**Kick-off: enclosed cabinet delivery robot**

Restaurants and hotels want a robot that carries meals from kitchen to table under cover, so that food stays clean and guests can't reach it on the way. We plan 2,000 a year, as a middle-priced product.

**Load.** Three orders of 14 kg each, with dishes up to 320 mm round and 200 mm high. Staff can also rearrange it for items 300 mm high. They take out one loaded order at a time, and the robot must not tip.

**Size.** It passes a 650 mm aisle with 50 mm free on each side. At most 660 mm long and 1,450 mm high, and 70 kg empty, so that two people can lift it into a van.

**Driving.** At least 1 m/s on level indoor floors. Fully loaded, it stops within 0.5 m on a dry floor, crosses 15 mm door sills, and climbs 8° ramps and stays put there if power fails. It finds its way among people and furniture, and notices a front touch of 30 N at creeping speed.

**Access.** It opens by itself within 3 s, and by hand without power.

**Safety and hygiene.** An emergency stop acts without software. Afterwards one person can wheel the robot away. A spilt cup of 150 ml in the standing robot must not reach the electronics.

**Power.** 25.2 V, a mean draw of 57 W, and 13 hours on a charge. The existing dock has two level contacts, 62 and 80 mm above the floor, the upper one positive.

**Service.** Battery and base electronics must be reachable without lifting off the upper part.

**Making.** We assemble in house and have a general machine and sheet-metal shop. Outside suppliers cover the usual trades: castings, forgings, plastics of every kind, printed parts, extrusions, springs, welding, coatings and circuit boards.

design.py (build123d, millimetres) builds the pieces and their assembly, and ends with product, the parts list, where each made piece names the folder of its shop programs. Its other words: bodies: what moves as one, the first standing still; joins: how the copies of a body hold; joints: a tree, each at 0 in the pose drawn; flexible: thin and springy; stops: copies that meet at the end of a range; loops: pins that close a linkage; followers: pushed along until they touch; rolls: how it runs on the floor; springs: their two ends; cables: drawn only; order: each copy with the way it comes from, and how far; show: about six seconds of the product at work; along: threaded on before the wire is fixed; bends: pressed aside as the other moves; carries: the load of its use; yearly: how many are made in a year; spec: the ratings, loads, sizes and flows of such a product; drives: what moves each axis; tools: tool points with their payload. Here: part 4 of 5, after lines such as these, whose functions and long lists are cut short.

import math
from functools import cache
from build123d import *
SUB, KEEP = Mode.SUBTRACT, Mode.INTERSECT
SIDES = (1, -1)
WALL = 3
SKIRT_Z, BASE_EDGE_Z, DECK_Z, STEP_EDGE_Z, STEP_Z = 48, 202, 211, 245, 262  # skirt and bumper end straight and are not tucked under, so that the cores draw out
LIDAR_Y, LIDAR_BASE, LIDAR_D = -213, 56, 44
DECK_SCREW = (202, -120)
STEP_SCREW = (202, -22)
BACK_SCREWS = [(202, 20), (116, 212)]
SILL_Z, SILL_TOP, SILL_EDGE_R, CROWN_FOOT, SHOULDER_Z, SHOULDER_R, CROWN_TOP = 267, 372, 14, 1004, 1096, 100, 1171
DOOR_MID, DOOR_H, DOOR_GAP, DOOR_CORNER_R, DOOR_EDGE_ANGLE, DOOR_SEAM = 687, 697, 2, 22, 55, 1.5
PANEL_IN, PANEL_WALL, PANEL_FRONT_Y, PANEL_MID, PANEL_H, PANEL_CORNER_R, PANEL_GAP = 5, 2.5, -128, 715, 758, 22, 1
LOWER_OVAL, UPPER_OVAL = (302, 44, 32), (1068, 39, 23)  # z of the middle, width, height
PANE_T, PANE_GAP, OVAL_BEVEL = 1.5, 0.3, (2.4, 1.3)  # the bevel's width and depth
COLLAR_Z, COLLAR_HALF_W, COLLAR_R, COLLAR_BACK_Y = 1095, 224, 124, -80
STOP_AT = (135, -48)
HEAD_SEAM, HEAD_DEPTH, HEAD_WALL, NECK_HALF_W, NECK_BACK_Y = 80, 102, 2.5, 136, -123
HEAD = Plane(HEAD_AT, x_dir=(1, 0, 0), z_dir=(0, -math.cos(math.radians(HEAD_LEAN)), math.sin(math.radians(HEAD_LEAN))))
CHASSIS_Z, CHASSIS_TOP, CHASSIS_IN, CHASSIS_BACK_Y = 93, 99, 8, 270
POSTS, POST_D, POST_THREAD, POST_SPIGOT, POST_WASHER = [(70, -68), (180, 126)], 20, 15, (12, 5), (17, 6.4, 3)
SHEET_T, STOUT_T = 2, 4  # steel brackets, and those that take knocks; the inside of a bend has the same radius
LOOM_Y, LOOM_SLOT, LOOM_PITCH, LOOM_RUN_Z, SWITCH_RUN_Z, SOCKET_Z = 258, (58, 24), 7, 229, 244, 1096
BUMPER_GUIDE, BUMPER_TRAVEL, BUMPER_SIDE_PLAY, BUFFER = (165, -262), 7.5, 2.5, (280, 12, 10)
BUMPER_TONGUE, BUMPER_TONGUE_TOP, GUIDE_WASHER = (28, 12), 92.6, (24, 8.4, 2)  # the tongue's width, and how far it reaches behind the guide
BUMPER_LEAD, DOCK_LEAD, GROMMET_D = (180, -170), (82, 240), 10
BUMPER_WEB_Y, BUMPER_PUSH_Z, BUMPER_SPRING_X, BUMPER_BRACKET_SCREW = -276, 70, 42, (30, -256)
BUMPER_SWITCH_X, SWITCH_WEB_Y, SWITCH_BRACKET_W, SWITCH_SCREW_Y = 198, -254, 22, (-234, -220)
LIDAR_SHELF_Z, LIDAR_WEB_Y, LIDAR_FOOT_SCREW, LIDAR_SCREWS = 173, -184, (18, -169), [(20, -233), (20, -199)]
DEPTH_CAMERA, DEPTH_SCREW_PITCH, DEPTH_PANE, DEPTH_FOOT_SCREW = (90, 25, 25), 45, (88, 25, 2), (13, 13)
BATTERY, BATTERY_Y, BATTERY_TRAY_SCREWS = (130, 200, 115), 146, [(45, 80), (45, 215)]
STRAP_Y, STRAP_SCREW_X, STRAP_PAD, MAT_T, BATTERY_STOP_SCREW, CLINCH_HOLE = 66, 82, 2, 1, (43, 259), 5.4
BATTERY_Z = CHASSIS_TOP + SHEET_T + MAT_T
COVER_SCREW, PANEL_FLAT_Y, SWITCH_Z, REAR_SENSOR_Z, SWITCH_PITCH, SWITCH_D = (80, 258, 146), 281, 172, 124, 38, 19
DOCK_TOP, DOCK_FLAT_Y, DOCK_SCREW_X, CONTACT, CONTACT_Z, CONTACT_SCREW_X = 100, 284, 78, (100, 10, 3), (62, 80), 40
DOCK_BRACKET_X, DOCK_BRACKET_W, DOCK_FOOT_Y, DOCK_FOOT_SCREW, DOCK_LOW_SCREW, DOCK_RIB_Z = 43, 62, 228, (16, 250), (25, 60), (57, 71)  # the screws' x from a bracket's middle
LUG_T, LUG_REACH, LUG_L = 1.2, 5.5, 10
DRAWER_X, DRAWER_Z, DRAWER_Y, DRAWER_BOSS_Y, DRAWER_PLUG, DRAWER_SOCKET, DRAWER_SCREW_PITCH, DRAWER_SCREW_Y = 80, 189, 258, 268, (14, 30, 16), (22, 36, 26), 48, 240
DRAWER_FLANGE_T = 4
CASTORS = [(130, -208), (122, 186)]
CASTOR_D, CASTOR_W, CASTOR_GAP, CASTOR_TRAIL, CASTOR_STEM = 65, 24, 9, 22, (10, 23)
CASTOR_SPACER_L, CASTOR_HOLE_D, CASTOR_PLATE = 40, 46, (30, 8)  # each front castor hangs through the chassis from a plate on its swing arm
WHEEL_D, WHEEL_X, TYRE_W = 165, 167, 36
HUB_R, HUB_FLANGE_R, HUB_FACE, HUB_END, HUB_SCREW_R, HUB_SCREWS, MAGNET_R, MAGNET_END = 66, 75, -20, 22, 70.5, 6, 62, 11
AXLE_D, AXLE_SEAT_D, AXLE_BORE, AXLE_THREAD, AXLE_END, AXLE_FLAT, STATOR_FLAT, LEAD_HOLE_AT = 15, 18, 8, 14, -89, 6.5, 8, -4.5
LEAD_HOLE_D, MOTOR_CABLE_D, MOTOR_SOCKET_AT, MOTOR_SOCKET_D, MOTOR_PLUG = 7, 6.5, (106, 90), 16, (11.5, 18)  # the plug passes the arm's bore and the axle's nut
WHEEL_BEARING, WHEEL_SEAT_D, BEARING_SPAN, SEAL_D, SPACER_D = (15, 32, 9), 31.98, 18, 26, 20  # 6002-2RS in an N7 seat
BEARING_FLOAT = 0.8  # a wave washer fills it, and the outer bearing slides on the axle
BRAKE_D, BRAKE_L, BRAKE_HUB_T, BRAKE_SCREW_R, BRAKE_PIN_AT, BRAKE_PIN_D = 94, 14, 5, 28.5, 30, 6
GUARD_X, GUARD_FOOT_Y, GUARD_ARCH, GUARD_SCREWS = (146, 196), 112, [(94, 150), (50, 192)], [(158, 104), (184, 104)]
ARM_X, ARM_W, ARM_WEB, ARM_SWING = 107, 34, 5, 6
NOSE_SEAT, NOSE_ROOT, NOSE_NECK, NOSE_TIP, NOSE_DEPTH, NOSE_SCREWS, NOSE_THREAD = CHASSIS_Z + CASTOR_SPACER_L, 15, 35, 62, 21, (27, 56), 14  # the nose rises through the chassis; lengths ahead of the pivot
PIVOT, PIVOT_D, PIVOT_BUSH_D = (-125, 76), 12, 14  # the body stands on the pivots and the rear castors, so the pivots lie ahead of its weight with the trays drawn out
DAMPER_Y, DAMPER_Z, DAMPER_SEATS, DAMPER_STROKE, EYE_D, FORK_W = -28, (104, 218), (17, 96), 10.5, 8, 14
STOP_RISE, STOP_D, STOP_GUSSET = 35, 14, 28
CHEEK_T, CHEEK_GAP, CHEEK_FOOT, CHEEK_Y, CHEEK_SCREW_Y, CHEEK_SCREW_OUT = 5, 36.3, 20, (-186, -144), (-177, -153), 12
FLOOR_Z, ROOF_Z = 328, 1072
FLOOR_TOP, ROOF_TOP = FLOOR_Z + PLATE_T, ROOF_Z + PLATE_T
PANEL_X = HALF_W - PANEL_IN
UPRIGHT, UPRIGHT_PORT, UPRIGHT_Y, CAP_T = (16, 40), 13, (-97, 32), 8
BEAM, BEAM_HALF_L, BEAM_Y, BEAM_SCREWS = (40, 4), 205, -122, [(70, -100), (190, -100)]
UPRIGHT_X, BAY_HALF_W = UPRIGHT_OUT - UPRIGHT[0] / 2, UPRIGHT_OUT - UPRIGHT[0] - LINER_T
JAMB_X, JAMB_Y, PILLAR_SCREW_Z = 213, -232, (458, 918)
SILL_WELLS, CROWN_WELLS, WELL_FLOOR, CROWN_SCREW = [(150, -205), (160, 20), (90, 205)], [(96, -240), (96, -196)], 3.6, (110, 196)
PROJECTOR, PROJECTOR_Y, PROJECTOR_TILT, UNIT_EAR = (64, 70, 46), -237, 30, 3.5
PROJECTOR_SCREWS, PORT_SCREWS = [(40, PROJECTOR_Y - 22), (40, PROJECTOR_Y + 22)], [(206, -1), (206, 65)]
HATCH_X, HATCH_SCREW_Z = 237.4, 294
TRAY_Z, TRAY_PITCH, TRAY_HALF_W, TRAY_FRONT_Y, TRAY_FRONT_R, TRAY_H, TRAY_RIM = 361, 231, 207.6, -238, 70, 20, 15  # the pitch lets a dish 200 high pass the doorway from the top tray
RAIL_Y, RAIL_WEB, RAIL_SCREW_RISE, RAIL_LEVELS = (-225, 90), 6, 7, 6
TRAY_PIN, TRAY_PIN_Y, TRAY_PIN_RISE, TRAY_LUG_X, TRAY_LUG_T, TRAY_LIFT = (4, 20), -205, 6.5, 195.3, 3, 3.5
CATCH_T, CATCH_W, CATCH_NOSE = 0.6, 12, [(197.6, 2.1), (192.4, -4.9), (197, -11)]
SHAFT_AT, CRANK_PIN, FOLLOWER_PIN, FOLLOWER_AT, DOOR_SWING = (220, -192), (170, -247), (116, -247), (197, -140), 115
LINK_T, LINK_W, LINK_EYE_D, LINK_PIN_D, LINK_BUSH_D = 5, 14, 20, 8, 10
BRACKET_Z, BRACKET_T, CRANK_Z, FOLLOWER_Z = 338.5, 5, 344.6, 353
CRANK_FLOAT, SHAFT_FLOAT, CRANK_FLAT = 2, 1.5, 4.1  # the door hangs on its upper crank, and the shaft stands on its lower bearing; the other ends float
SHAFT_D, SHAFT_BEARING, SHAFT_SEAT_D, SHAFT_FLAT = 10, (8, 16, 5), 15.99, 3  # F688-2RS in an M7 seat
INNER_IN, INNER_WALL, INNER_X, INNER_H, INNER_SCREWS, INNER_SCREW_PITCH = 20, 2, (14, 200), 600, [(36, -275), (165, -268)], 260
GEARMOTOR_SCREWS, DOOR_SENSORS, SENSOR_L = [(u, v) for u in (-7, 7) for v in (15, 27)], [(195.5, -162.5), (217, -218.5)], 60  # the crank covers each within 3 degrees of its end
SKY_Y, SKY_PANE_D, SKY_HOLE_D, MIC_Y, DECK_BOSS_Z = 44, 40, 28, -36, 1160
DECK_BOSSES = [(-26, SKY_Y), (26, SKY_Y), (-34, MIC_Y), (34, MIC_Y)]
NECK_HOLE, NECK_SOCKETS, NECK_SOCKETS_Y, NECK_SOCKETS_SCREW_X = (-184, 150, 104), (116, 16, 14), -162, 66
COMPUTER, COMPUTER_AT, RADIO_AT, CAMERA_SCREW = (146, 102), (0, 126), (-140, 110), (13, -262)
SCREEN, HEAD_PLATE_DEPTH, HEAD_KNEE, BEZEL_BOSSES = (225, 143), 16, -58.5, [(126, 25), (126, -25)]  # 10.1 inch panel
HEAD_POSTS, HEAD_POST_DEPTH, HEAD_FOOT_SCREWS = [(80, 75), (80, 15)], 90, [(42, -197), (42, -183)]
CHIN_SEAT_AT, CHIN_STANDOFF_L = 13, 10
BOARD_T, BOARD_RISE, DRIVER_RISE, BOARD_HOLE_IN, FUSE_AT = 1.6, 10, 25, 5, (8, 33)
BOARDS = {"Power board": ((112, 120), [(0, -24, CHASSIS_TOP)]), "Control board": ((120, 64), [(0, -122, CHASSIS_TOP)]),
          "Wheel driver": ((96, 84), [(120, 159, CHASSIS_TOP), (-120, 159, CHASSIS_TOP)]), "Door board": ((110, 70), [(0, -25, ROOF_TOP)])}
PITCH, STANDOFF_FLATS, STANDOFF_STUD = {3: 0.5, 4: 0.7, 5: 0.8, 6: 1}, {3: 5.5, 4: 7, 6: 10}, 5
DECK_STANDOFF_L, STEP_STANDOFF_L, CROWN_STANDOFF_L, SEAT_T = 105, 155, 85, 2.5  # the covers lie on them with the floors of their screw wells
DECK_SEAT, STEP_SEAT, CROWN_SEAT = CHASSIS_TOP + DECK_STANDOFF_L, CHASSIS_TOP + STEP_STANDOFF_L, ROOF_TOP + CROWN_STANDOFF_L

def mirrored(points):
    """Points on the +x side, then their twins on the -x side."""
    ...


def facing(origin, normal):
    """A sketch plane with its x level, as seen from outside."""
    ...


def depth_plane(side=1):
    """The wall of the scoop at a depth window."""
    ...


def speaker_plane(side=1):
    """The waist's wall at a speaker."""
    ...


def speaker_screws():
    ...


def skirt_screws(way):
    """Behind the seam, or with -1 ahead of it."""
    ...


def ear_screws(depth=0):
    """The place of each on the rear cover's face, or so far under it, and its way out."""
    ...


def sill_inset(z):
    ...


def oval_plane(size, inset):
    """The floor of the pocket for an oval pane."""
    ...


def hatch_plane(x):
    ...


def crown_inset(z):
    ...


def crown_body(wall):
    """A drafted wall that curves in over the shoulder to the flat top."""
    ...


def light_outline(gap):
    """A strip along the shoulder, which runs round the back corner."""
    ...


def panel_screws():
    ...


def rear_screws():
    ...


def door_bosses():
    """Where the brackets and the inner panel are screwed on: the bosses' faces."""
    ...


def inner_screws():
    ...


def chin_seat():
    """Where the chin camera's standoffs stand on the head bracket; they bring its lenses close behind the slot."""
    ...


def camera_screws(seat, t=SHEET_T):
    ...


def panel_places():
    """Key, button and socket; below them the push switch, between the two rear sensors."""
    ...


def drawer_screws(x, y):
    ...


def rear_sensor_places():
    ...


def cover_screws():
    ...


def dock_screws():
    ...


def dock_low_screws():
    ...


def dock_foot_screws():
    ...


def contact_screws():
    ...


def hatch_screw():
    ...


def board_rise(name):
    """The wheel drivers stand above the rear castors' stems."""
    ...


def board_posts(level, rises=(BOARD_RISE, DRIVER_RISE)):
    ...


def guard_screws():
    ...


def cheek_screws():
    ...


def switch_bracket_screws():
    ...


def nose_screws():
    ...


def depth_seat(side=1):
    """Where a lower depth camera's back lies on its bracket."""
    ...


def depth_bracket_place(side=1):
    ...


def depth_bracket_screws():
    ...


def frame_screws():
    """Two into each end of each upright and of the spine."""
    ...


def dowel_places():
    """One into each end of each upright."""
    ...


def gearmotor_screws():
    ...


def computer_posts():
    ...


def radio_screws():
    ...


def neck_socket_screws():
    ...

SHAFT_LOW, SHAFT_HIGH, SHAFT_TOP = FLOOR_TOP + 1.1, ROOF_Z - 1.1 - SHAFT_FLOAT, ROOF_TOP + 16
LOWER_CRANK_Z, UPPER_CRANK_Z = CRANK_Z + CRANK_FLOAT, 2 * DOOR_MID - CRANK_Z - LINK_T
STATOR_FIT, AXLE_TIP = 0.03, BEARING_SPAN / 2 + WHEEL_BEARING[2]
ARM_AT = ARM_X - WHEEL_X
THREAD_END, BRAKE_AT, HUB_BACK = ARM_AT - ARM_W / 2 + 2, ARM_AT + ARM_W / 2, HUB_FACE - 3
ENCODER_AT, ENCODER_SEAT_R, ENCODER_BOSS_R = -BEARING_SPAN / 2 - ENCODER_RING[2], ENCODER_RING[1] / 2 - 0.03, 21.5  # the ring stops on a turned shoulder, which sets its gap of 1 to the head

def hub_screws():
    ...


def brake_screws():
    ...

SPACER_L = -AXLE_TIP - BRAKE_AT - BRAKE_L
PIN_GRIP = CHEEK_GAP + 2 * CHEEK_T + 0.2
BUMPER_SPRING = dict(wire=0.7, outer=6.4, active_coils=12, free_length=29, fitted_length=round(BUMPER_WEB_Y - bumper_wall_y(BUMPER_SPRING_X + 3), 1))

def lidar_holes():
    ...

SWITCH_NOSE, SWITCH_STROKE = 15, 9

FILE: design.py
def make_light_strip(side):
    with BuildPart() as p:
        add(crown_body(PANE_T - 0.05))
        add(light_outline(-5), mode=KEEP)
        add(crown_body(WALL), mode=SUB)
        if side < 0:
            mirror(about=Plane.YZ, mode=Mode.REPLACE)
    return p.part


# ================================================================ Where each copy stands; of a pair or set, those on the +x side come first
X, Y, Z = Vector(1, 0, 0), Vector(0, 1, 0), Vector(0, 0, 1)
HERE = [Location()]
HAND = {1: "left", -1: "right"}


def aimed(points, way=Z, z=None):
    """Places whose z axis looks along way; z gives the points a height."""
    return [Plane(at if z is None else (at[0], at[1], z), z_dir=way).location for at in points]


def outward(points):
    """Places on both sides, whose z axes look away from the middle."""
    return [at for side in SIDES for at in aimed([(side * x, y, z) for x, y, z in points], X * side)]


def flipped(z):
    """Upside down about a height, which also swaps left and right."""
    return Location((0, 0, 2 * z), (0, 180, 0))


def twins(places, z):
    return [*places, *(flipped(z) * at for at in places)]


def half_turned(points):
    """Places on both sides; on the -x side the piece is turned about."""
    return [Location((side * x, y, z), (0, 0, 90 - 90 * side)) for side in SIDES for x, y, z in points]


def in_wheels(*places):
    return [Plane((side * WHEEL_X, 0, WHEEL_D / 2), x_dir=Z, z_dir=X * side).location * at for side in SIDES for at in places]


def in_arms(y, z):
    return [Plane((side * ARM_X, y, z), x_dir=-Y, z_dir=-X).location for side in SIDES]


def across_arms(at, *offsets):
    """On a pin of each suspension, so far outboard of the arm's middle; z looks toward the arm."""
    return [Plane((side * (ARM_X + out), *at), x_dir=Y, z_dir=X * (-side if out > 0 else side)).location for side in SIDES for out in offsets]


def in_doors(points, z, lift=0):
    """At the bottom and the top of both doors; z is the height at the bottom, without its lift, and the z axes look toward the middle of the door."""
    return [at for side in SIDES for level, way in ((z + lift, Z), (2 * DOOR_MID - z, -Z)) for at in aimed([(side * x, y) for x, y in points], way, level)]


def door_links(low, high):
    """On the -x side they are turned over."""
    return [Pos(0, 0, low), Pos(0, 0, high), *(flipped(z + LINK_T / 2) * Pos(0, 0, z) for z in (high, low))]


def in_head(points, depth, way):
    return [HEAD.location * at for at in aimed(points, way, -depth)]


def on_rails(x, y, rise):
    """On each of the six rails; the z axes look into the bay."""
    return [at * Rot(0, 180, 0) for at in outward([(x, y, z + rise) for z in TRAY_LEVELS])]


TRAY_LEVELS = [TRAY_Z + k * TRAY_PITCH for k in range(3)]
STOP_PIN_AT, DAMPER_TOP, DAMPER_FOOT = (PIVOT[0], PIVOT[1] + STOP_RISE), (DAMPER_Y, DAMPER_Z[1]), (DAMPER_Y, DAMPER_Z[0])
CHEEK_OUT = CHEEK_GAP / 2 + CHEEK_T
BOARD_LEVELS = [(board_posts(CHASSIS_TOP, [BOARD_RISE]), CHASSIS_TOP), (board_posts(ROOF_TOP) + computer_posts(), ROOF_TOP)]
DRIVER_POSTS = board_posts(CHASSIS_TOP, [DRIVER_RISE])
DEPTH_SEATS = [depth_seat(1), depth_seat(-1), chin_seat().offset(CHIN_STANDOFF_L)]
DOCK_LUGS = [Plane((0, DOCK_FLAT_Y, z), x_dir=X * side, z_dir=-Y).location for side, z in zip(SIDES, CONTACT_Z[::-1])]
STRAP_TOP = BATTERY_Z + BATTERY[2] + STRAP_PAD + SHEET_T
SENSOR_Z = 2 * DOOR_MID - CRANK_Z + 1.2
FRONT_PORTS = [at for at in frame_screws() if at[1] < 0]
BRACKET_X = (CRANK_PIN[0] + FOLLOWER_PIN[0]) / 2
SHAFT_BEARINGS = [at for x, y in mirrored([SHAFT_AT]) for at in (Pos(x, y, SHAFT_LOW - SHAFT_BEARING[2]), Location((x, y, ROOF_Z - 1.1 + SHAFT_BEARING[2]), (180, 0, 0)))]
CASTOR_AXLES = [(x, y - CASTOR_TRAIL, CASTOR_D / 2) for x, y in mirrored(CASTORS)]
KEY_AT, BUTTON_AT, SOCKET_AT, PUSH_AT = panel_places()[:4]

AT = {
    # Chassis, castors and suspension
    "Chassis": HERE,
    "Castor stem": aimed(mirrored(CASTORS), z=0),
    "Castor fork": aimed(mirrored(CASTORS), z=0),
    "Castor hubs": aimed(CASTOR_AXLES, X),
    "Castor tyre": aimed([(x + way * (CASTOR_GAP + CASTOR_W) / 2, y, z) for x, y, z in CASTOR_AXLES for way in SIDES], X),
    "Castor washer": aimed(mirrored(CASTORS[1:]), z=CHASSIS_TOP),
    "Castor nut": aimed(mirrored(CASTORS[1:]), z=CHASSIS_TOP + 2),
    "Castor spacer": aimed(mirrored(CASTORS[:1]), z=CHASSIS_Z),
    "Castor plate": twins([Pos(0, 0, NOSE_SEAT)], NOSE_SEAT + CASTOR_PLATE[1] / 2),
    "Left cheek": [Pos(side * ARM_X + CHEEK_GAP / 2, 0, 0) for side in SIDES],
    "Right cheek": [Pos(side * ARM_X - CHEEK_GAP / 2, 0, 0) for side in SIDES],
    "Swing arm": in_arms(*PIVOT),
    "Pivot bush": across_arms(PIVOT, ARM_W / 2, -ARM_W / 2),
    "Pivot pin": across_arms(PIVOT, CHEEK_OUT),
    "Pivot clip": across_arms(PIVOT, CHEEK_OUT - PIN_GRIP - 1.1),
    "Damper body": in_arms(*DAMPER_TOP),
    "Damper rod": in_arms(*DAMPER_TOP),
    "Damper spring": aimed(mirrored([(ARM_X, DAMPER_Y)]), z=DAMPER_Z[1] - DAMPER_SEATS[1]),
    "Damper pin": across_arms(DAMPER_TOP, CHEEK_OUT),
    "Damper clip": across_arms(DAMPER_TOP, CHEEK_OUT - PIN_GRIP - 0.7),
    "Fork pin": across_arms(DAMPER_FOOT, FORK_W / 2),
    "Fork clip": across_arms(DAMPER_FOOT, -FORK_W / 2 - 0.9),
    "Stop pin": across_arms(STOP_PIN_AT, CHEEK_OUT),
    "Stop clip": across_arms(STOP_PIN_AT, CHEEK_OUT - PIN_GRIP - 0.7),
    "Stop sleeve": across_arms(STOP_PIN_AT, CHEEK_GAP / 2 - 0.5),
    # Hub motors
    "Axle": in_wheels(Location()),
    "Stator": in_wheels(Location()),
    "Encoder head": in_wheels(Location((-22, 0, 3), (0, 180, 0))),
    "Encoder ring": in_wheels(Pos(0, 0, ENCODER_AT)),
    "Wheel bearing inner": in_wheels(Pos(0, 0, -AXLE_TIP), Pos(0, 0, BEARING_SPAN / 2)),
    "Wheel bearing outer": in_wheels(Pos(0, 0, -AXLE_TIP), Pos(0, 0, BEARING_SPAN / 2)),
    "Hub": in_wheels(Location()),
    "Magnet ring": in_wheels(Pos(0, 0, -MAGNET_END)),
    "Hub cover": in_wheels(Location()),
    "Shaft seal": in_wheels(Pos(0, 0, HUB_FACE - 4)),
    "Tyre": in_wheels(Location()),
    "Axle spacer": in_wheels(Pos(0, 0, -AXLE_TIP - SPACER_L)),
    "Wave washer": in_wheels(Pos(0, 0, BEARING_SPAN / 2 - BEARING_FLOAT)),

    "Brake hub": in_wheels(Pos(0, 0, HUB_BACK)),
    "Brake": [Plane((side * (WHEEL_X + BRAKE_AT), 0, WHEEL_D / 2), x_dir=(0, PIVOT[0], PIVOT[1] - WHEEL_D / 2), z_dir=X * side).location for side in SIDES],
    "Axle grommet": in_wheels(Pos(0, 0, AXLE_END)),
    "Core bush": in_wheels(Pos(AXLE_BORE / 2, 0, LEAD_HOLE_AT) * Rot(0, 90, 0)),
    "Axle washer": in_wheels(Location((0, 0, ARM_AT - ARM_W / 2), (0, 180, 0))),
    "Axle nut": in_wheels(Location((0, 0, ARM_AT - ARM_W / 2 - 2.5), (0, 180, 0))),
    "Motor socket": aimed(mirrored([MOTOR_SOCKET_AT]), -Z, CHASSIS_Z),
    "Motor socket nut": aimed(mirrored([MOTOR_SOCKET_AT]), z=CHASSIS_TOP),
    "Wheel guard": [Pos(side * sum(GUARD_X) / 2, 0, 0) for side in SIDES],
    # Bumper, sensors and supply in the base
    "Bumper": HERE,
    "Bumper buffer": HERE,
    "Bumper guide": aimed(mirrored([BUMPER_GUIDE]), -Z, CHASSIS_Z),
    "Guide washer": aimed(mirrored([BUMPER_GUIDE]), -Z, CHASSIS_Z - 3),
    "Switch bracket": [Pos(side * BUMPER_SWITCH_X, 0, 0) for side in SIDES],
    "Bumper bracket": HERE,
    "Bumper spring": aimed(mirrored([(BUMPER_SPRING_X, BUMPER_WEB_Y, BUMPER_PUSH_Z)]), -Y),
    "Bumper switch": aimed(mirrored([(BUMPER_SWITCH_X, SWITCH_WEB_Y + STOUT_T, BUMPER_PUSH_Z)]), -Y),
    "Switch plunger": aimed(mirrored([(BUMPER_SWITCH_X, SWITCH_WEB_Y + STOUT_T, BUMPER_PUSH_Z)]), -Y),
    "Switch nut": aimed(mirrored([(BUMPER_SWITCH_X, SWITCH_WEB_Y, BUMPER_PUSH_Z)]), -Y),
    "Lidar bracket": HERE,
    "Lidar": [Pos(0, LIDAR_Y, LIDAR_SHELF_Z)],
    "Depth bracket": [depth_bracket_place(side) for side in SIDES],
    "Depth camera": [seat.location for seat in DEPTH_SEATS],
    "Battery tray": HERE,
    "Battery mat": [Pos(0, BATTERY_Y - 2, BATTERY_Z - MAT_T)],
    "Battery": [Pos(0, BATTERY_Y, BATTERY_Z)],
    "Battery strap": HERE,
    "Battery stop": HERE,
    "Strap pad": [Pos(0, STRAP_Y, BATTERY_Z + BATTERY[2] - 0.8), facing((0, BATTERY_Y + BATTERY[1] / 2 + STRAP_PAD, CHASSIS_TOP + 18), -Y).location],
    "Clinch nut": aimed([(x, y - SHEET_T, z) for x, y, z in cover_screws()], -Y),
    "Lead grommet": aimed(mirrored([BUMPER_LEAD, DOCK_LEAD]), z=CHASSIS_Z),
    "Loom grommet": [Pos(0, LOOM_Y, z) for z in (FLOOR_Z, ROOF_Z)],
    "Loom sockets": [Pos(0, STRAP_Y, STRAP_TOP)],
    **{name: [Pos(x, y, z + board_rise(name)) for x, y, z in places] for name, (_, places) in BOARDS.items()},
    "Driver standoff": aimed(DRIVER_POSTS, z=CHASSIS_TOP),
    "Board standoff": [at for points, z in BOARD_LEVELS for at in aimed(points, z=z)],
    # Base covers
    "Deck standoff": aimed(mirrored([DECK_SCREW]), z=CHASSIS_TOP),
    "Step standoff": aimed(mirrored([STEP_SCREW, *BACK_SCREWS]), z=CHASSIS_TOP),
    "Base front cover": HERE,
    "Depth pane": [depth_plane(side).offset(-WALL - DEPTH_PANE[2]).location for side in SIDES],
    "Base rear cover": HERE,
    "Waist cover": HERE,
    "Speaker": [speaker_plane(side).location for side in SIDES],
    "Battery cover": HERE,
    "Key switch": aimed([KEY_AT], Y),
    "Power button": aimed([BUTTON_AT], Y),
    "Charge socket": aimed([SOCKET_AT], Y),
    "Push switch": [facing(PUSH_AT, Y).location],
    "Rear sensor": aimed(rear_sensor_places(), Y),
    "Panel nut": aimed([(x, y - WALL, z) for x, y, z in panel_places()], -Y),
    "Drawer plug": [facing(at, -Y).location for at in mirrored([(DRAWER_X, DRAWER_BOSS_Y, DRAWER_Z)])],
    "Drawer socket": twins(HERE, DRAWER_Z),
    "Dock bracket": [Pos(side * DOCK_BRACKET_X, 0, 0) for side in SIDES],
    "Dock carrier": HERE,
    "Dock contact": [facing((0, DOCK_FLAT_Y, z), Y).location for z in CONTACT_Z],
    "Dock lug": DOCK_LUGS,
    # Cabinet frame and bay
    "Post": aimed(mirrored(POSTS), z=CHASSIS_TOP),
    "Beam nut": aimed(mirrored(BEAM_SCREWS), -Z, FLOOR_Z - BEAM[1]),
    "Post washer": aimed(mirrored(POSTS), -Z, CHASSIS_Z),
    "Floor plate": HERE,
    "Floor beam": HERE,
    "Frame dowel": aimed(dowel_places(), z=FLOOR_Z) + aimed(dowel_places(), -Z, ROOF_TOP),
    "Upright": half_turned([(UPRIGHT_X, y, 0) for y in UPRIGHT_Y]),
    "Spine": HERE,
    "Roof plate": HERE,
    "Upright cap": half_turned([(UPRIGHT_X, UPRIGHT_Y[0], ROOF_TOP)]),
    "Floor liner": HERE,
    "Liner": HERE,
    "Ceiling": HERE,
    "Rail": half_turned([(BAY_HALF_W, sum(RAIL_Y) / 2, z) for z in TRAY_LEVELS]),
    "Tray pin": on_rails(BAY_HALF_W, TRAY_PIN_Y, TRAY_PIN_RISE),
    "Tray catch": [Location((0, 0, z + RAIL_SCREW_RISE), (0, 90 - 90 * side, 0)) for side in SIDES for z in TRAY_LEVELS],
    "Tray": [Pos(0, 0, z) for z in TRAY_LEVELS],
    "Projector": [Location((0, PROJECTOR_Y, FLOOR_Z), (0, 180, 0))],
    "Port unit": HERE,
    # Doors
    "Door skin": twins(HERE, DOOR_MID),
    "Door inner": twins(HERE, DOOR_MID),
    "Door seal": twins(HERE, DOOR_MID),
    "Door bracket": twins([Pos(BRACKET_X, 0, BRACKET_Z), flipped(DOOR_MID) * Pos(-BRACKET_X, 0, BRACKET_Z)], DOOR_MID),
    "Door shaft": half_turned([(*SHAFT_AT, 0)]),
    "Crank": door_links(LOWER_CRANK_Z, UPPER_CRANK_Z),
    "Follower": door_links(FOLLOWER_Z, 2 * DOOR_MID - FOLLOWER_Z - LINK_T),
    "Crank bush": in_doors([CRANK_PIN], CRANK_Z, CRANK_FLOAT),
    "Follower bush": in_doors([FOLLOWER_PIN, FOLLOWER_AT], FOLLOWER_Z),
    "Crank pin": in_doors([CRANK_PIN], BRACKET_Z + BRACKET_T)[1::2],
    "Lower crank pin": in_doors([CRANK_PIN], BRACKET_Z + BRACKET_T)[::2],
    "Follower pin": in_doors([FOLLOWER_PIN], BRACKET_Z + BRACKET_T),
    "Anchor pin": in_doors([FOLLOWER_AT], FOLLOWER_Z - 1),
    "Lower anchor": aimed(mirrored([FOLLOWER_AT]), z=FLOOR_TOP),
    "Upper anchor": aimed(mirrored([FOLLOWER_AT]), -Z, ROOF_Z),
    "Shaft bearing inner": SHAFT_BEARINGS,
    "Shaft bearing outer": SHAFT_BEARINGS,
    "Gearmotor": aimed(mirrored([SHAFT_AT]), z=ROOF_TOP),
    "Gearmotor output": half_turned([(*SHAFT_AT, ROOF_TOP)]),
    "Door sensor": aimed(mirrored(DOOR_SENSORS), z=SENSOR_Z),
    "Sensor nut": aimed(mirrored(DOOR_SENSORS), z=ROOF_TOP) + aimed(mirrored(DOOR_SENSORS), -Z, ROOF_Z),
    # Cabinet skin
    "Sill": HERE,
    "Lower pane": [oval_plane(LOWER_OVAL, sill_inset(LOWER_OVAL[0])).location],
    "Service hatch": [hatch_plane(HATCH_X).location],
    "Pillar": twins(HERE, (SILL_TOP + CROWN_FOOT) / 2),
    "Side panel": twins(HERE, PANEL_MID),
    "Rear shell": HERE,
    "Crown standoff": aimed(mirrored([CROWN_SCREW]), z=ROOF_TOP),
    "Crown": HERE,
    "Well plug": aimed(mirrored(CROWN_WELLS), z=COLLAR_Z),
    "Upper pane": [oval_plane(UPPER_OVAL, crown_inset(UPPER_OVAL[0])).location],
    "Sky pane": [Pos(0, SKY_Y, CROWN_TOP - PANE_T)],
    "Left light": HERE,
    "Right light": HERE,
    "Left LED strip": HERE,
    "Right LED strip": HERE,
    "Stop button": [Pos(*STOP_AT, CROWN_TOP)],
    "Stop nut": aimed([STOP_AT], -Z, CROWN_TOP - WALL),
    "Sky camera": [Location((0, SKY_Y, DECK_BOSS_Z), (0, 180, 0))],
    "Microphone array": [Location((0, MIC_Y, DECK_BOSS_Z), (0, 180, 0))],
    "Forward camera": [Location((0, CAMERA_SCREW[1], ROOF_Z), (0, 180, 0))],
    "Computer": [Pos(*COMPUTER_AT, ROOF_TOP + BOARD_RISE)],
    "Radio": [Pos(*RADIO_AT, ROOF_TOP)],
    "Neck sockets": [Pos(0, NECK_SOCKETS_Y, ROOF_TOP)],
    # Head
    "Head bracket": HERE,
    "Head bezel": [HEAD.location],
    "Face glass": [HEAD.location],
    "Screen": [HEAD.location],
    "Chin standoff": aimed(camera_screws(DEPTH_SEATS[2], 0), -DEPTH_SEATS[2].z_dir),
    "Chin pane": [DEPTH_SEATS[2].offset(DEPTH_CAMERA[2]).location],
    "Head standoff": in_head(mirrored(HEAD_POSTS), HEAD_PLATE_DEPTH + STOUT_T, -Z),
    "Head back": [HEAD.location],
}

# Steel screws, shoulder screws, the axles' nuts and their set screws go in with locking compound
SCREWS = {
    "Cheek screw": ("ISO4762 M6x12", aimed(cheek_screws(), z=CHASSIS_TOP + CHEEK_T)),
    "Nose screw": ("ISO4762 M6x20", aimed(nose_screws(), z=NOSE_SEAT + CASTOR_PLATE[1])),
    "Castor screw": ("ISO4762 M10x20", aimed(mirrored(CASTORS[:1]), z=NOSE_SEAT + CASTOR_PLATE[1])),
    "Hub screw": ("ISO7380 M4x8", in_wheels(*aimed(hub_screws(), -Z, HUB_BACK))),
    "Brake screw": ("ISO7380 M4x8", in_wheels(*aimed(brake_screws(), Z, HUB_FACE))),
    "Axle set screw": ("ISO4026 M6x8", aimed(mirrored([(ARM_X, 0)]), z=WHEEL_D / 2 + AXLE_FLAT + 8)),
    "Bumper bracket screw": ("ISO7380 M4x10", aimed(mirrored([BUMPER_BRACKET_SCREW]), -Z, CHASSIS_Z - STOUT_T)),
    "Switch bracket screw": ("ISO7380 M4x10", aimed(switch_bracket_screws(), -Z, CHASSIS_Z - STOUT_T)),
    "Dock bracket screw": ("ISO7380 M4x8", aimed(dock_foot_screws(), -Z, CHASSIS_Z - STOUT_T)),
    "Lidar foot screw": ("ISO7380 M4x8", aimed(mirrored([LIDAR_FOOT_SCREW]), -Z, CHASSIS_Z - SHEET_T)),
    "Spring guide screw": ("ISO7380 M4x16", aimed(mirrored([(BUMPER_SPRING_X, BUMPER_WEB_Y + STOUT_T, BUMPER_PUSH_Z)]), Y)),
    "Lidar screw": ("ISO4762 M3x6", aimed(mirrored(LIDAR_SCREWS), -Z, LIDAR_SHELF_Z - SHEET_T)),
    "Camera screw": ("ISO4762 M3x6", [at for seat in DEPTH_SEATS[:2] for at in aimed(camera_screws(seat), -seat.z_dir)]),
    "Chin camera screw": ("ISO4762 M3x10", aimed(camera_screws(chin_seat(), STOUT_T), -DEPTH_SEATS[2].z_dir)),
    "Battery stop screw": ("ISO7380 M4x6", aimed(mirrored([BATTERY_STOP_SCREW]), z=CHASSIS_TOP + SHEET_T)),
    "Bracket screw": ("ISO7380 M4x8", aimed(mirrored([(STRAP_SCREW_X, STRAP_Y)]) + depth_bracket_screws() + guard_screws(), z=CHASSIS_TOP + SHEET_T)),
    "Battery tray screw": ("ISO10642 M3x8", aimed(mirrored(BATTERY_TRAY_SCREWS), z=CHASSIS_TOP + SHEET_T)),
    "Board screw": ("ISO4762 M3x6", [at for points, z in BOARD_LEVELS for at in aimed(points, z=z + BOARD_RISE + BOARD_T)]),
    "Driver screw": ("ISO4762 M3x6", aimed(DRIVER_POSTS, z=CHASSIS_TOP + DRIVER_RISE + BOARD_T)),
    "Base cover screw": ("ISO7380 M4x8", aimed(mirrored([(*DECK_SCREW, DECK_SEAT + SEAT_T), *((x, y, STEP_SEAT + SEAT_T) for x, y in (STEP_SCREW, *BACK_SCREWS))]))),
    "Cover foot screw": ("ISO7380 M4x12", aimed(mirrored([DECK_SCREW, STEP_SCREW, *BACK_SCREWS]), -Z, CHASSIS_Z)),
    "Skirt screw": ("ISO7380 M4x8", aimed(skirt_screws(-1) + skirt_screws(1), -Z, CHASSIS_Z - WALL)),
    "Drawer plug screw": ("TAPPING 2.9x9.5", aimed(drawer_screws(DRAWER_X, DRAWER_BOSS_Y - 2), -Y)),
    "Drawer socket screw": ("ISO4762 M3x6", outward(drawer_screws(DRAWER_X - DRAWER_SOCKET[0] / 2 + DRAWER_FLANGE_T, DRAWER_SCREW_Y)[:2])),
    "Speaker screw": ("TAPPING 3.5x13", aimed(speaker_screws(), z=DECK_Z + HEAD_WALL + 3)),
    "Battery cover screw": ("ISO7380 M4x8", aimed([(x, y + WALL, z) for x, y, z in cover_screws()], Y)),
    "Ear screw": ("ISO10642 M3x10", [place for at, way in ear_screws() for place in aimed([at], way)]),
    "Dock screw": ("ISO7380 M3x8", aimed([(x, y + WALL, z) for x, y, z in dock_screws() + dock_low_screws()], Y)),
    "Contact screw": ("ISO4762 M3x6", aimed(contact_screws(), -Y)),
    "Lug screw": ("ISO4762 M3x4", [at * Pos(0, 0, LUG_T) for at in DOCK_LUGS]),
    "Post foot screw": ("ISO4762 M6x16", aimed(mirrored(POSTS), -Z, CHASSIS_Z - POST_WASHER[2])),
    "Beam screw": ("ISO10642 M6x20", aimed(mirrored(BEAM_SCREWS), z=FLOOR_TOP)),
    "Post top screw": ("ISO10642 M6x16", aimed(mirrored(POSTS), z=FLOOR_TOP)),
    "Floor screw": ("ISO4762 M6x20", aimed(frame_screws(), -Z, FLOOR_Z)),
    "Roof screw": ("ISO4762 M6x20", aimed([at for at in frame_screws() if at not in FRONT_PORTS], z=ROOF_TOP)),
    "Cap screw": ("ISO4762 M6x25", aimed(FRONT_PORTS, z=ROOF_TOP + CAP_T)),
    "Unit screw": ("ISO7380 M4x8", aimed(mirrored(PROJECTOR_SCREWS) + PORT_SCREWS, -Z, FLOOR_Z - UNIT_EAR)),
    "Rail screw": ("ISO7380 M4x16", on_rails(BAY_HALF_W - RAIL_WEB, UPRIGHT_Y[0], RAIL_SCREW_RISE)),
    "Catch screw": ("ISO7380 M4x16", on_rails(BAY_HALF_W - RAIL_WEB - CATCH_T, UPRIGHT_Y[1], RAIL_SCREW_RISE)),
    "Door inner screw": ("TAPPING 3.5x9.5", aimed(mirrored([(x, y + INNER_WALL, z) for x, y, z in inner_screws()]), Y)),
    "Door bracket screw": ("TAPPING 3.5x13", aimed(mirrored([(x, y + BRACKET_T, z) for x, y, z in door_bosses()[:4]]), Y)),
    "Lower anchor screw": ("ISO10642 M6x12", aimed(mirrored([FOLLOWER_AT]), -Z, FLOOR_Z)),
    "Upper anchor screw": ("ISO10642 M6x12", aimed(mirrored([FOLLOWER_AT]), z=ROOF_TOP)),
    "Gearmotor screw": ("ISO4762 M3x30", aimed(gearmotor_screws(), z=ROOF_TOP + 25)),
    "Sill screw": ("ISO7380 M4x8", aimed(mirrored(SILL_WELLS), -Z, FLOOR_Z - WELL_FLOOR)),
    "Hatch screw": ("ISO10642 M3x10", aimed([hatch_screw()], X)),
    "Pillar screw": ("ISO10642 M3x8", outward([(PANEL_X - PANEL_WALL, UPRIGHT_Y[0], z) for z in PILLAR_SCREW_Z])),
    "Side panel screw": ("ISO10642 M3x10", outward(panel_screws())),
    "Rear shell screw": ("ISO7380 M4x8", aimed(rear_screws(), Y)),
    "Crown screw": ("ISO7380 M4x8", aimed(mirrored([*((x, y, ROOF_TOP + WELL_FLOOR) for x, y in CROWN_WELLS), (*CROWN_SCREW, CROWN_SEAT + SEAT_T)]))),
    "Deck unit screw": ("TAPPING 2.9x9.5", aimed(DECK_BOSSES, -Z, DECK_BOSS_Z - 2)),
    "Forward camera screw": ("ISO4762 M3x10", aimed(mirrored([CAMERA_SCREW]), z=ROOF_TOP)),
    "Radio screw": ("ISO4762 M3x6", aimed(radio_screws(), z=ROOF_TOP + 2)),
    "Neck sockets screw": ("ISO4762 M3x6", aimed(neck_socket_screws(), z=ROOF_TOP + 2)),
    "Bezel screw": ("TAPPING 3.5x13", in_head(mirrored(BEZEL_BOSSES), HEAD_PLATE_DEPTH + STOUT_T, -Z)),
    "Head back screw": ("ISO7380 M4x8", in_head(mirrored(HEAD_POSTS), HEAD_POST_DEPTH + HEAD_WALL, -Z)),
    "Head foot screw": ("ISO7380 M4x10", aimed(mirrored(HEAD_FOOT_SCREWS), -Z, ROOF_Z)),
}
AT.update({name: places for name, (_, places) in SCREWS.items()})


def every(*names):
    return [f"{name}-{k + 1}" for name in names for k in range(len(AT[name]))]


def half(side, *names):
    """The copies on one side of the robot."""
    return [copy for name in names for copy in every(name)[::side][: len(AT[name]) // 2][::side]]


def place_of(copy):
    name, number = copy.rsplit("-", 1)
    return AT[name][int(number) - 1]


def xyz(point):
    return [round(v, 3) + 0.0 for v in Vector(point)]


# ================================================================ Pieces
WHITE, DARK, ZINC, ALU, BLACK = "#eef0f3 plastic", "#0c0d10 plastic", "zinc steel", "aluminium", "black plastic"
MADE = [
    ("ABS", WHITE, ["Base front cover", "Base rear cover", "Waist cover", "Battery cover", "Sill", "Service hatch", "Pillar", "Side panel", "Rear shell", "Crown",
                    "Door skin", "Door inner", "Head bezel", "Head back", "Liner", "Floor liner", "Ceiling"]),
    ("ABS", "#c3c8cf plastic", ["Bumper", "Dock carrier"]),
    ("PP-GF30", "#8b9097 plastic", ["Tray"]),
    ("PC", "#35b5e5 plastic", ["Left light", "Right light"]),
    ("acrylic", DARK, ["Lower pane", "Upper pane", "Depth pane", "Chin pane", "Sky pane"]),
    ("rubber EPDM", "#55585e plastic", ["Door seal"]),
    ("aluminium 5052-H32", ALU, ["Floor plate", "Roof plate", "Upright cap", "Wheel guard"]),
    ("aluminium 6063-T6", ALU, ["Upright", "Spine", "Rail", "Floor beam"]),
    ("aluminium A380", ALU, ["Hub", "Hub cover", "Swing arm"]),
    ("structural steel S355", ZINC, ["Chassis"]),
    ("mild steel S235", ZINC, ["Left cheek", "Right cheek", "Lidar bracket", "Depth bracket", "Bumper bracket", "Head bracket", "Battery tray", "Battery strap", "Battery stop",
                               "Castor plate", "Switch bracket", "Dock bracket", "Crank", "Follower", "Door bracket", "Door shaft"]),
    ("free-cutting steel 11SMnPb30", ZINC, ["Post", "Axle spacer"]),
    ("steel C45", "blackened steel", ["Axle", "Pivot pin"]),
    ("brass C260", "nickel", ["Dock contact"]),
    ("spring steel", ZINC, ["Bumper spring"]),
    ("stainless spring steel 301", "stainless steel", ["Tray catch"]),
    ("FR4", "green plastic", list(BOARDS)),
]
STANDARD = {"Castor washer": "ISO7089 M10", "Castor nut": "ISO7040 M10", "Axle washer": "ISO7089 M14", "Axle nut": "ISO4035 M14x1.5", "Switch nut": "ISO4035 M8x1", "Sensor nut": "ISO4035 M8x1",
            "Beam nut": "ISO7040 M6", "Frame dowel": "ISO2338 6x12", "Tray pin": "ISO2338 4x20", "Clinch nut": "CLINCH M4",
            "Pivot clip": "DIN6799 9", "Damper clip": "DIN6799 6", "Fork clip": "DIN6799 6", "Stop clip": "DIN6799 6", "Wheel bearing inner": "BEARING 6002", "Wheel bearing outer": "BEARING 6002",
            **{name: size for name, (size, _) in SCREWS.items()}}


def bought(name, finish, material, grams, threads=()):
    return {"bought": name, "finish": finish, "material": material, "grams": grams, **({"threads": list(threads)} if threads else {})}


def thread(male, d, at, length, way=Z, pitch=None):
    return {"male": male, "d": d, "pitch": pitch or PITCH[d], "from": xyz(at), "to": xyz(Vector(at) + way * length)}


def tapped_holes(holes, d):
    return [thread(False, d, (x, y, 0), 7) for x, y in holes]


def standoff(d, length, grams):
    return bought(f"hexagon standoff M{d} x {length:g}, male and female", ZINC, "mild steel S235", grams, [thread(True, d, (0, 0, 0), STANDOFF_STUD, -Z), thread(False, d, (0, 0, length), min(2.5 * d, length - 2), -Z)])


def spacer(length, grams):
    return bought(f"hexagon standoff M4 x {length}, female at both ends", ZINC, "mild steel S235", grams, [thread(False, 4, (0, 0, 0), 10), thread(False, 4, (0, 0, length), 10, -Z)])


def shoulder_screw(shoulder, d, length):
    return bought(f"low-head shoulder screw {LINK_PIN_D} x {shoulder:g}, M{d}", "stainless steel", "stainless steel 304", round(3 + 0.4 * shoulder, 1), [thread(True, d, (0, 0, 0), length, -Z)])


def anchor(length, grams):
    return bought(f"hexagon spacer M6 x {length:g}, tapped through", ZINC, "mild steel S235", grams, [thread(False, 6, (0, 0, 0), length)])


def panel_part(name, finish, grams, d=SWITCH_D):
    return bought(name, finish, "PA6", grams, [thread(True, d, (0, 0, 0), 12, -Z, 1)])


def panel_nut(d):
    return bought(f"panel nut M{d} x 1", "nickel", "brass C360", round(d * d / 130, 1), [thread(False, d, (0, 0, 0), 2.5, Z, 1)])


CASTOR = "twin-wheel swivel castor 65 mm, 60 kg, M10 stem, ball swivel and hair guard"
DAMPER = "coil-over damper, 114 between eyes, with spring of wire 2.5, outer 28, 14 coils, free length 112, 2 N/mm"
WHEEL_MOTOR = "frameless outer-rotor brushless motor 24 V 200 W, 27 slots and 30 magnets, with Hall sensors and thermistor"
BRAKE = "spring-applied holding brake 24 V 0.5 A, 8 N m, 94 across"
GEARMOTOR = "worm gear motor 24 V 10 W, 600:1, 2.5 N m, with slip clutch and encoder"
BUMPER_SWITCH = "ball-nosed plunger microswitch, normally closed, opens at 1.5 of its 9 mm stroke, 30 V 0.1 A, M8 bush"
SHAFT_BALL_BEARING = "flanged ball bearing F688-2RS, 8 x 16 x 5"
LINK_BUSH = bought("flanged polymer plain bush 8 x 10 x 6", "#3a3a3a plastic", "PA6", 0.4)
LONG_PIN = bought("clevis pin 8 x 50 with clip groove", ZINC, "steel C45", 19)
LED_STRIP = bought("self-adhesive flexible LED strip, blue, 24 V 2 W", "white plastic", "silicone", 6)
SHOULDER_SCREWS = {"Crank pin": (6.5, 5, 5), "Lower crank pin": (10, 5, 5), "Follower pin": (16, 5, 5), "Anchor pin": (6.5, 6, 7), "Bumper guide": (5, 5, 6)}  # shoulder, thread and its length
LOWER_ANCHOR_L, UPPER_ANCHOR_L = FOLLOWER_Z - 1 - FLOOR_TOP, ROOF_Z - (2 * DOOR_MID - FOLLOWER_Z + 1)
STANDOFFS = {"Board standoff": (3, BOARD_RISE, 2), "Driver standoff": (3, DRIVER_RISE, 5), "Chin standoff": (3, CHIN_STANDOFF_L, 2),
             "Crown standoff": (4, CROWN_STANDOFF_L, 28), "Head standoff": (4, HEAD_POST_DEPTH - HEAD_PLATE_DEPTH - STOUT_T, 23)}
BOUGHT = {
    "Castor stem": bought(CASTOR, ZINC, "mild steel S235", 70, [thread(True, CASTOR_STEM[0], (0, 0, CHASSIS_Z), CASTOR_STEM[1], Z, 1.5)]),
    "Castor fork": bought(CASTOR, BLACK, "PA6-GF30", 120),
    "Castor hubs": bought(CASTOR, "chrome", "PA6", 110),
    "Castor tyre": bought(CASTOR, "black rubber", "TPU", 50),
    "Castor spacer": bought(f"hexagon spacer M10 x {CASTOR_SPACER_L}, tapped through", ZINC, "mild steel S235", 58, [thread(False, CASTOR_STEM[0], (0, 0, 0), CASTOR_SPACER_L, Z, 1.5)]),
    "Guide washer": bought("large washer 8.4 x 24 x 2", ZINC, "mild steel S235", 6),
    "Pivot bush": bought("flanged polymer plain bush 12 x 14 x 12", "#3a3a3a plastic", "PA6", 1.2),
    "Damper body": bought(DAMPER, "black paint", "aluminium 6061-T6", 75),
    "Damper rod": bought(DAMPER, "chrome", "steel C45", 45),
    "Damper spring": bought(DAMPER, "red paint", "spring steel", 43),
    "Damper pin": LONG_PIN,
    "Stop pin": LONG_PIN,
    "Fork pin": bought("clevis pin 8 x 18 with clip groove", ZINC, "steel C45", 8),
    "Stop sleeve": bought("rubber buffer sleeve 14 x 8 x 35", "black rubber", "rubber", 4),
    "Stator": bought(WHEEL_MOTOR, "copper", "electrical steel M400-50A", 1250),
    "Magnet ring": bought(WHEEL_MOTOR, "steel", "mild steel S235", 320),
    "Encoder head": bought("magnetic encoder head, 1024 lines, 5 V", BLACK, "PA6", 3),
    "Encoder ring": bought("magnetic encoder ring 40 x 48 x 4", "#2a2a2a plastic", "PA6", 8),
    "Shaft seal": bought("shaft seal 20 x 26 x 4", "black rubber", "rubber NBR", 2),
    "Tyre": bought("solid polyurethane tyre 165 x 36", "black rubber", "TPU", 320),
    "Wave washer": {**bought("curved spring washer 15.4 x 19.4 x 0.3, 1.6 high when free", "blackened steel", "spring steel", 0.3), "flexible": True},
    "Brake": bought(BRAKE, ZINC, "mild steel S235", 680),
    "Brake hub": bought(BRAKE, "blackened steel", "steel C45", 130, [thread(False, 4, (x, y, 0), BRAKE_HUB_T, -Z) for x, y in brake_screws()]),
    "Motor socket": panel_part("round panel socket M16 with its keyed plug, 3 x 15 A and 10 signal contacts", BLACK, 18, MOTOR_SOCKET_D),
    "Motor socket nut": panel_nut(MOTOR_SOCKET_D),
    "Post washer": bought("heavy washer DIN 7349 M6, captive on its screw", ZINC, "mild steel S235", 4.6),
    "Bumper buffer": bought("self-adhesive rubber strip 280 x 12 x 10, 60 Shore A", "black rubber", "rubber EPDM", 39),
    "Bumper switch": bought(BUMPER_SWITCH, BLACK, "PA6", 8, [thread(True, 8, (0, 0, 0), SWITCH_NOSE, Z, 1)]),
    "Switch plunger": bought(BUMPER_SWITCH, "steel", "stainless steel 303", 2),

    "Lidar": bought("2D lidar, 25 m, 12 V 2 W", DARK, "PC", 190, tapped_holes(lidar_holes(), 3)),
    "Depth camera": bought("colour and depth camera, USB 5 V 2 W", "#2b2d31 paint", "aluminium 6063-T6", 75, tapped_holes(mirrored([(DEPTH_SCREW_PITCH / 2, 0)]), 3)),
    "Battery": bought("lithium battery pack 25.2 V 35 Ah, 7 x 7 cells 21700, with protection board, thermistor, handle and right-angle plug", "#1f3f7a plastic", "ABS", 4400),
    "Battery mat": bought("self-adhesive insulating sheet 124 x 184 x 1", BLACK, "PC", 27),
    "Strap pad": bought("self-adhesive foam pad 110 x 22 x 2.8", "black rubber", "foam", 2),
    "Lead grommet": bought("rubber grommet for a 10 hole in 6 plate, bore 5", "black rubber", "rubber", 0.8),
    "Loom grommet": bought("slit rubber grommet for a 58 x 24 slot in 5 plate", "black rubber", "rubber", 9),
    "Core bush": bought("insulating bush 7 x 5.6 x 4", "white plastic", "PA6", 0.1),
    "Axle grommet": bought("rubber cable sleeve for an 8 bore and a 6.5 cable", "black rubber", "rubber", 0.4),
    "Speaker": bought("boxed loudspeaker 4 ohm 20 W", BLACK, "ABS", 150),
    "Key switch": panel_part("key switch 19 mm, 30 V 2 A", "chrome", 35),
    "Power button": panel_part("push button 19 mm, 30 V 2 A", "stainless steel", 20),
    "Charge socket": panel_part("charging socket 19 mm, 30 V 7 A", "nickel", 22),
    "Push switch": panel_part("rotary selector switch 19 mm, two latched positions, one make and one break contact, 30 V 3 A", BLACK, 25),
    "Drawer plug": bought("keyed drawer plug, floating, 2 x 10 A and 10 x 3 A contacts", BLACK, "PBT-GF30", 12),
    "Drawer socket": bought("keyed drawer socket, 2 x 10 A and 10 x 3 A contacts", BLACK, "PBT-GF30", 24),
    "Well plug": bought("tapered silicone blanking plug for a 10 hole", "white plastic", "silicone", 0.5),
    "Rear sensor": panel_part("infrared range and docking sensor 19 mm, 12 V 0.5 W, CAN", DARK, 15),
    "Panel nut": panel_nut(SWITCH_D),
    "Dock lug": bought("toothed ring terminal M3 for 1.5 mm2, bent up", "nickel", "copper", 1),
    "Loom sockets": bought("self-adhesive strip of five keyed couplers: three USB, two 8 A", BLACK, "PA6", 35),
    "Neck sockets": bought("strip of seven keyed sockets: four for data, three 3 A", BLACK, "PA6", 30),
    "Stop button": panel_part("emergency stop button 22 mm, normally closed, 30 V 3 A", "#d01818 plastic", 40, 22),
    "Stop nut": panel_nut(22),
    "Projector": bought("laser floor projector with its lens 30 degrees down, USB 5 V 4 W", "#2b2d31 paint", "aluminium 6063-T6", 240),
    "Port unit": bought("panel USB and network socket unit", BLACK, "ABS", 50, [thread(False, 3, (HATCH_X - 3, *hatch_screw()[1:]), 8, -X)]),
    "Crank bush": LINK_BUSH,
    "Follower bush": LINK_BUSH,
    "Lower anchor": anchor(LOWER_ANCHOR_L, 8),
    "Upper anchor": anchor(UPPER_ANCHOR_L, 24),
    "Shaft bearing inner": bought(SHAFT_BALL_BEARING, "steel", "bearing steel 100Cr6", 1.5),
    "Shaft bearing outer": bought(SHAFT_BALL_BEARING, "steel", "bearing steel 100Cr6", 3),
    "Gearmotor": bought(GEARMOTOR, "steel", "zinc", 210),
    "Gearmotor output": bought(GEARMOTOR, "steel", "steel C45", 20),
    "Door sensor": bought("inductive sensor M8 x 60, range 2 mm, 12 V 10 mA", "nickel", "brass C360", 18, [thread(True, 8, (0, 0, 0), SENSOR_L, Z, 1)]),
    "Left LED strip": LED_STRIP,
    "Right LED strip": LED_STRIP,
    "Sky camera": bought("infrared positioning camera, USB 5 V 1 W", BLACK, "ABS", 25),
    "Microphone array": bought("array of four microphones, USB 5 V 0.5 W", BLACK, "ABS", 20),
    "Forward camera": bought("colour camera, USB 5 V 1 W", BLACK, "ABS", 15, tapped_holes(mirrored([(CAMERA_SCREW[0], 0)]), 3)),
    "Computer": bought("single-board computer 12 V 15 W with heat sink and fan", "#30343a paint", "aluminium 6063-T6", 380),
    "Radio": bought("radio unit for Wi-Fi, 4G and lifts, USB 5 V 2 W", "#30343a plastic", "ABS", 60),
    "Face glass": bought("printed cover glass with touch sensor, 290.4 x 184.4 x 2, on foam tape", "#050506 plastic", "glass", 235),
    "Screen": bought("10.1 inch display 1280 x 800 with driver, 12 V 4 W", "steel", "glass", 260),
    "Deck standoff": spacer(DECK_STANDOFF_L, 34),
    "Step standoff": spacer(STEP_STANDOFF_L, 50),
    **{name: shoulder_screw(*size) for name, size in SHOULDER_SCREWS.items()},
    **{name: standoff(*size) for name, size in STANDOFFS.items()},
}

# ================================================================ Bodies, joins and joints
BODIES, JOINS, JOINTS, LOOPS, STOPS, SPRINGS, FOLLOWERS, DRIVES = {"frame": []}, [], [], [], [], [], [], []


def joint(name, on, copies, at, axis, kind="hinge", **words):
    """A body, and the joint of the same name that carries it."""
    BODIES[name] = copies
    JOINTS.append({"name": name, "type": kind, "on": on, "moves": name, "at": xyz(at), "axis": xyz(axis), **words})


def join(how, copies, hosts):
    """Each copy to its host; where the hosts are fewer, each takes an equal share."""
    JOINS.extend([copy, hosts[k * len(hosts) // len(copies)], how] for k, copy in enumerate(copies))


for side, hand in HAND.items():
    one = lambda name: half(side, name)[0]
    arm, wheel, damper, rod, crank, door = (f"{hand} {part}" for part in ("arm", "wheel", "damper", "damper rod", "crank", "door"))
    eye = lambda at: (side * ARM_X, *at)
    joint(arm, "frame", half(side, "Swing arm", "Pivot bush", "Axle", "Stator", "Encoder head", "Wheel bearing inner", "Wave washer", "Axle spacer", "Brake", "Axle grommet", "Core bush",
                             "Axle washer", "Axle nut", "Axle set screw", "Fork pin", "Fork clip", "Castor plate", "Nose screw", "Castor spacer", "Castor screw") + [one("Castor stem")],
          eye(PIVOT), X, range=[-ARM_SWING, ARM_SWING])
    joint(wheel, arm, half(side, "Hub", "Magnet ring", "Hub cover", "Hub screw", "Brake hub", "Brake screw", "Encoder ring", "Shaft seal", "Wheel bearing outer", "Tyre"), (side * WHEEL_X, 0, WHEEL_D / 2), X)
    joint(damper, "frame", half(side, "Damper body"), eye(DAMPER_TOP), X)
    joint(rod, damper, half(side, "Damper rod"), eye(DAMPER_FOOT), Z, "slide", range=[-DAMPER_STROKE, DAMPER_STROKE])
    LOOPS.append({"between": [rod, arm], "at": xyz(eye(DAMPER_FOOT)), "axis": xyz(X)})
    STOPS += [{"joint": arm, "at": way * ARM_SWING, "between": [one("Swing arm"), one("Stop sleeve")]} for way in SIDES]
    SPRINGS.append({"copy": one("Damper spring"), "from": [rod, xyz(eye((DAMPER_Y, DAMPER_Z[1] - DAMPER_SEATS[1])))], "to": [damper, xyz(eye((DAMPER_Y, DAMPER_Z[1] - DAMPER_SEATS[0])))]})
    DRIVES.append({"joint": wheel, "by": [one("Stator"), one("Magnet ring")], "rated": 5, "peak": 15, "speed": 834, "brake": True})

    pin = lambda at, z: (side * at[0], at[1], z)
    joint(crank, "frame", half(side, "Door shaft", "Crank", "Crank bush", "Shaft bearing inner", "Gearmotor output"), pin(SHAFT_AT, DOOR_MID), Z * side, range=[0, DOOR_SWING])
    joint(door, crank, half(side, "Door skin", "Door inner", "Door seal", "Door bracket", "Door inner screw", "Door bracket screw", "Crank pin", "Lower crank pin", "Follower pin"), pin(CRANK_PIN, DOOR_MID), Z * side)
    for k, link in enumerate(half(side, "Follower")[::side]):
        name, z = f"{hand} {('lower', 'upper')[k]} follower", (FOLLOWER_Z + LINK_T / 2, 2 * DOOR_MID - FOLLOWER_Z - LINK_T / 2)[k]
        bushes = half(side, "Follower bush")[2 * k : 2 * k + 2]
        joint(name, "frame", [link, *bushes], pin(FOLLOWER_AT, z), Z * side)
        LOOPS.append({"between": [name, door], "at": xyz(pin(FOLLOWER_PIN, z)), "axis": xyz(Z)})
        join("press", bushes, [link])
    join("press", half(side, "Crank bush"), half(side, "Crank")[::side])
    # The worm locks itself, and its clutch slips at the peak torque, so that a hand can open the door
    DRIVES.append({"joint": crank, "by": [one("Gearmotor"), one("Gearmotor output")], "rated": 2.5, "peak": 4, "speed": 46, "brake": False})

CASTOR_NAMES = [f"{hand} {end} castor" for hand in HAND.values() for end in ("front", "rear")]
for k, (name, (x, y, z)) in enumerate(zip(CASTOR_NAMES, CASTOR_AXLES)):
    joint(name, f"{HAND[math.copysign(1, x)]} arm" if y < 0 else "frame", [f"Castor fork-{k + 1}"], (x, y + CASTOR_TRAIL, CHASSIS_Z - 12), Z)
    joint(f"{name} wheel", name, [f"Castor hubs-{k + 1}", *every("Castor tyre")[2 * k : 2 * k + 2]], (x, y, z), X)

joint("bumper", "frame", ["Bumper-1"], (0, BUMPER_GUIDE[1], BUMPER_TONGUE_TOP), Y, "slide", range=[0, BUMPER_TRAVEL])
STOPS += [{"joint": "bumper", "at": at, "between": ["Bumper-1", "Bumper guide-1"]} for at in (0, BUMPER_TRAVEL)]
for side, hand in HAND.items():
    seat = Vector(side * BUMPER_SPRING_X, BUMPER_WEB_Y, BUMPER_PUSH_Z)
    SPRINGS.append({"copy": half(side, "Bumper spring")[0], "from": ["frame", xyz(seat)], "to": ["bumper", xyz(seat - Y * BUMPER_SPRING["fitted_length"])]})
    joint(f"{hand} plunger", "frame", half(side, "Switch plunger"), (side * BUMPER_SWITCH_X, SWITCH_WEB_Y, BUMPER_PUSH_Z), Y, "slide", range=[0, SWITCH_STROKE])
    FOLLOWERS.append({"joint": f"{hand} plunger", "between": [*half(side, "Switch plunger"), "Bumper-1"], "toward": -1})

DOORS_OPEN, DOORS_SHUT = ({f"{hand} crank": angle for hand in HAND.values()} for angle in (DOOR_SWING, 0))
TRAY_PULL = -TRAY_PIN_Y - (TRAY_PIN[0] + TRAY_LUG_T) / 2
for name, tray, pin in zip(("lower tray", "middle tray", "upper tray"), every("Tray"), every("Tray pin")):
    joint(name, "frame", [tray], place_of(tray).position + Z * (TRAY_H - WALL), -Y, "slide", range=[0, TRAY_PULL], after=DOORS_OPEN)
    STOPS.append({"joint": name, "at": TRAY_PULL, "between": [tray, pin]})

# Of each pair of bearings one inner ring is fast on its shaft, against a shoulder, and the other slides
join("press", every("Wheel bearing inner")[::2], every("Axle"))
join("press", every("Shaft bearing inner")[::2], every("Door shaft"))
for how, pairs in {
    "press": [("Pivot bush", "Swing arm"), ("Stator", "Axle"), ("Shaft seal", "Hub cover"), ("Axle grommet", "Axle"), ("Core bush", "Axle"), ("Clinch nut", "Battery tray"), ("Tray pin", "Rail"), ("Well plug", "Crown")],
    "glue": [("Magnet ring", "Hub"), ("Tyre", "Hub"), ("Encoder head", "Stator"), ("Encoder ring", "Hub cover"), ("Battery mat", "Battery tray"), ("Depth pane", "Base front cover"), ("Lower pane", "Sill"),
             ("Upper pane", "Crown"), ("Sky pane", "Crown"), ("Left light", "Crown"), ("Right light", "Crown"), ("Left LED strip", "Left light"), ("Right LED strip", "Right light"),
             ("Bumper buffer", "Chassis"), ("Loom sockets", "Battery strap"), ("Floor liner", "Floor plate"), ("Liner", "Floor liner"), ("Ceiling", "Roof plate"),
             ("Door seal", "Door skin"), ("Face glass", "Head bezel"), ("Screen", "Face glass")],
    "weld": [("Crank", "Door shaft")],
}.items():
    for name, host in pairs:
        join(how, every(name), every(host))
join("glue", ["Chin pane-1", *every("Strap pad")], ["Depth camera-3", "Battery strap-1", "Battery stop-1"])
join("snap", every("Lead grommet"), ["Chassis-1"])
join("snap", every("Loom grommet"), ["Floor plate-1", "Roof plate-1"])
join("press", every("Frame dowel"), ["Floor plate-1", "Roof plate-1"])
join("press", every("Wheel bearing outer"), ["Hub cover-1", "Hub-1", "Hub cover-2", "Hub-2"])
join("press", every("Shaft bearing outer"), ["Floor plate-1", "Roof plate-1"] * 2)


# ================================================================ Order of assembly
def put(copies, way=Z, travel=60, **words):
    return [{"put": [copies] if isinstance(copies, str) else copies, "from": xyz(way), "travel": travel, **words}]


def fit(copies, travel=30, sign=1, **words):
    """Screws and the like, each along its own z axis; those that come from one side go in together."""
    ways = {}
    for copy in copies:
        ways.setdefault(tuple(xyz(Plane(place_of(copy)).z_dir * sign)), []).append(copy)
    return [step for way, alike in ways.items() for step in put(alike, way, travel, **words)]


def group(name, steps, way=Z, travel=60, **words):
    """Built on the bench, then put in as one."""
    return [{"group": name, "steps": steps}, *put(f"@{name}", way, travel, **words)]


def wheel_steps(side):
    on, out, hand = lambda *names: half(side, *names), X * side, HAND[side]
    inboard, outboard = zip(on("Wheel bearing inner"), on("Wheel bearing outer"))
    cover = put(on("Hub cover")) + put(on("Brake hub"), -out, 20) + fit(on("Brake screw")) + put(list(inboard), out, 20) + put(on("Encoder ring"), out, 20) + put(on("Shaft seal"), -out, 20)
    hub = put(on("Hub")) + put(list(outboard), -out, 50) + put(on("Magnet ring"), -out, 50) + put(on("Tyre"), out, 50)
    axle = put(on("Axle")) + put(on("Stator"), -out, 110) + [{"put": on("Core bush"), "path": [[0, 0, 6], xyz(out * -100)]}]
    return (axle + put(on("Encoder head"), -out, 100) + put(on("Wave washer"), out, 20) + group(f"{hand} hub", hub, out, 60)
            + group(f"{hand} hub cover", cover, -out, 90) + fit(on("Hub screw")) + put(on("Axle spacer"), -out, 80) + put(on("Brake"), -out, 70) + put(on("Axle grommet"), -out, 20))


def suspension_steps(side):
    on, out = lambda *names: half(side, *names), X * side
    outer, inner = on("Left cheek", "Right cheek")[::side]
    return (put(on("Swing arm")) + fit(on("Pivot bush"), 20, -1) + put(on("Damper body", "Damper rod", "Damper spring"), Z, 40) + put(on("Fork pin"), out, 40) + put(on("Fork clip"), -Y, 30)
            + put(on("Stop sleeve"), Z, 30) + put(outer, out, 30) + put(inner, -out, 30) + put(on("Pivot pin", "Damper pin", "Stop pin"), out) + put(on("Pivot clip", "Damper clip", "Stop clip"), -Y, 30)
            + group(f"{HAND[side]} hub motor", wheel_steps(side), out, 80) + fit(on("Axle washer")) + fit(on("Axle nut")) + fit(on("Axle set screw"), 12))


def camera_steps(k):
    return put(f"Depth bracket-{k}") + fit([f"Depth camera-{k}"]) + fit(every("Camera screw")[2 * k - 2 : 2 * k], 12)


def ahead(name, sign=1):
    """The copies ahead of the axles, or with -1 those behind."""
    return [copy for copy in every(name) if place_of(copy).position.Y * sign < 0]


def castor_step(k):
    return put([f"Castor {part}-{k + 1}" for part in ("stem", "fork", "hubs")] + every("Castor tyre")[2 * k : 2 * k + 2], -Z, 60)
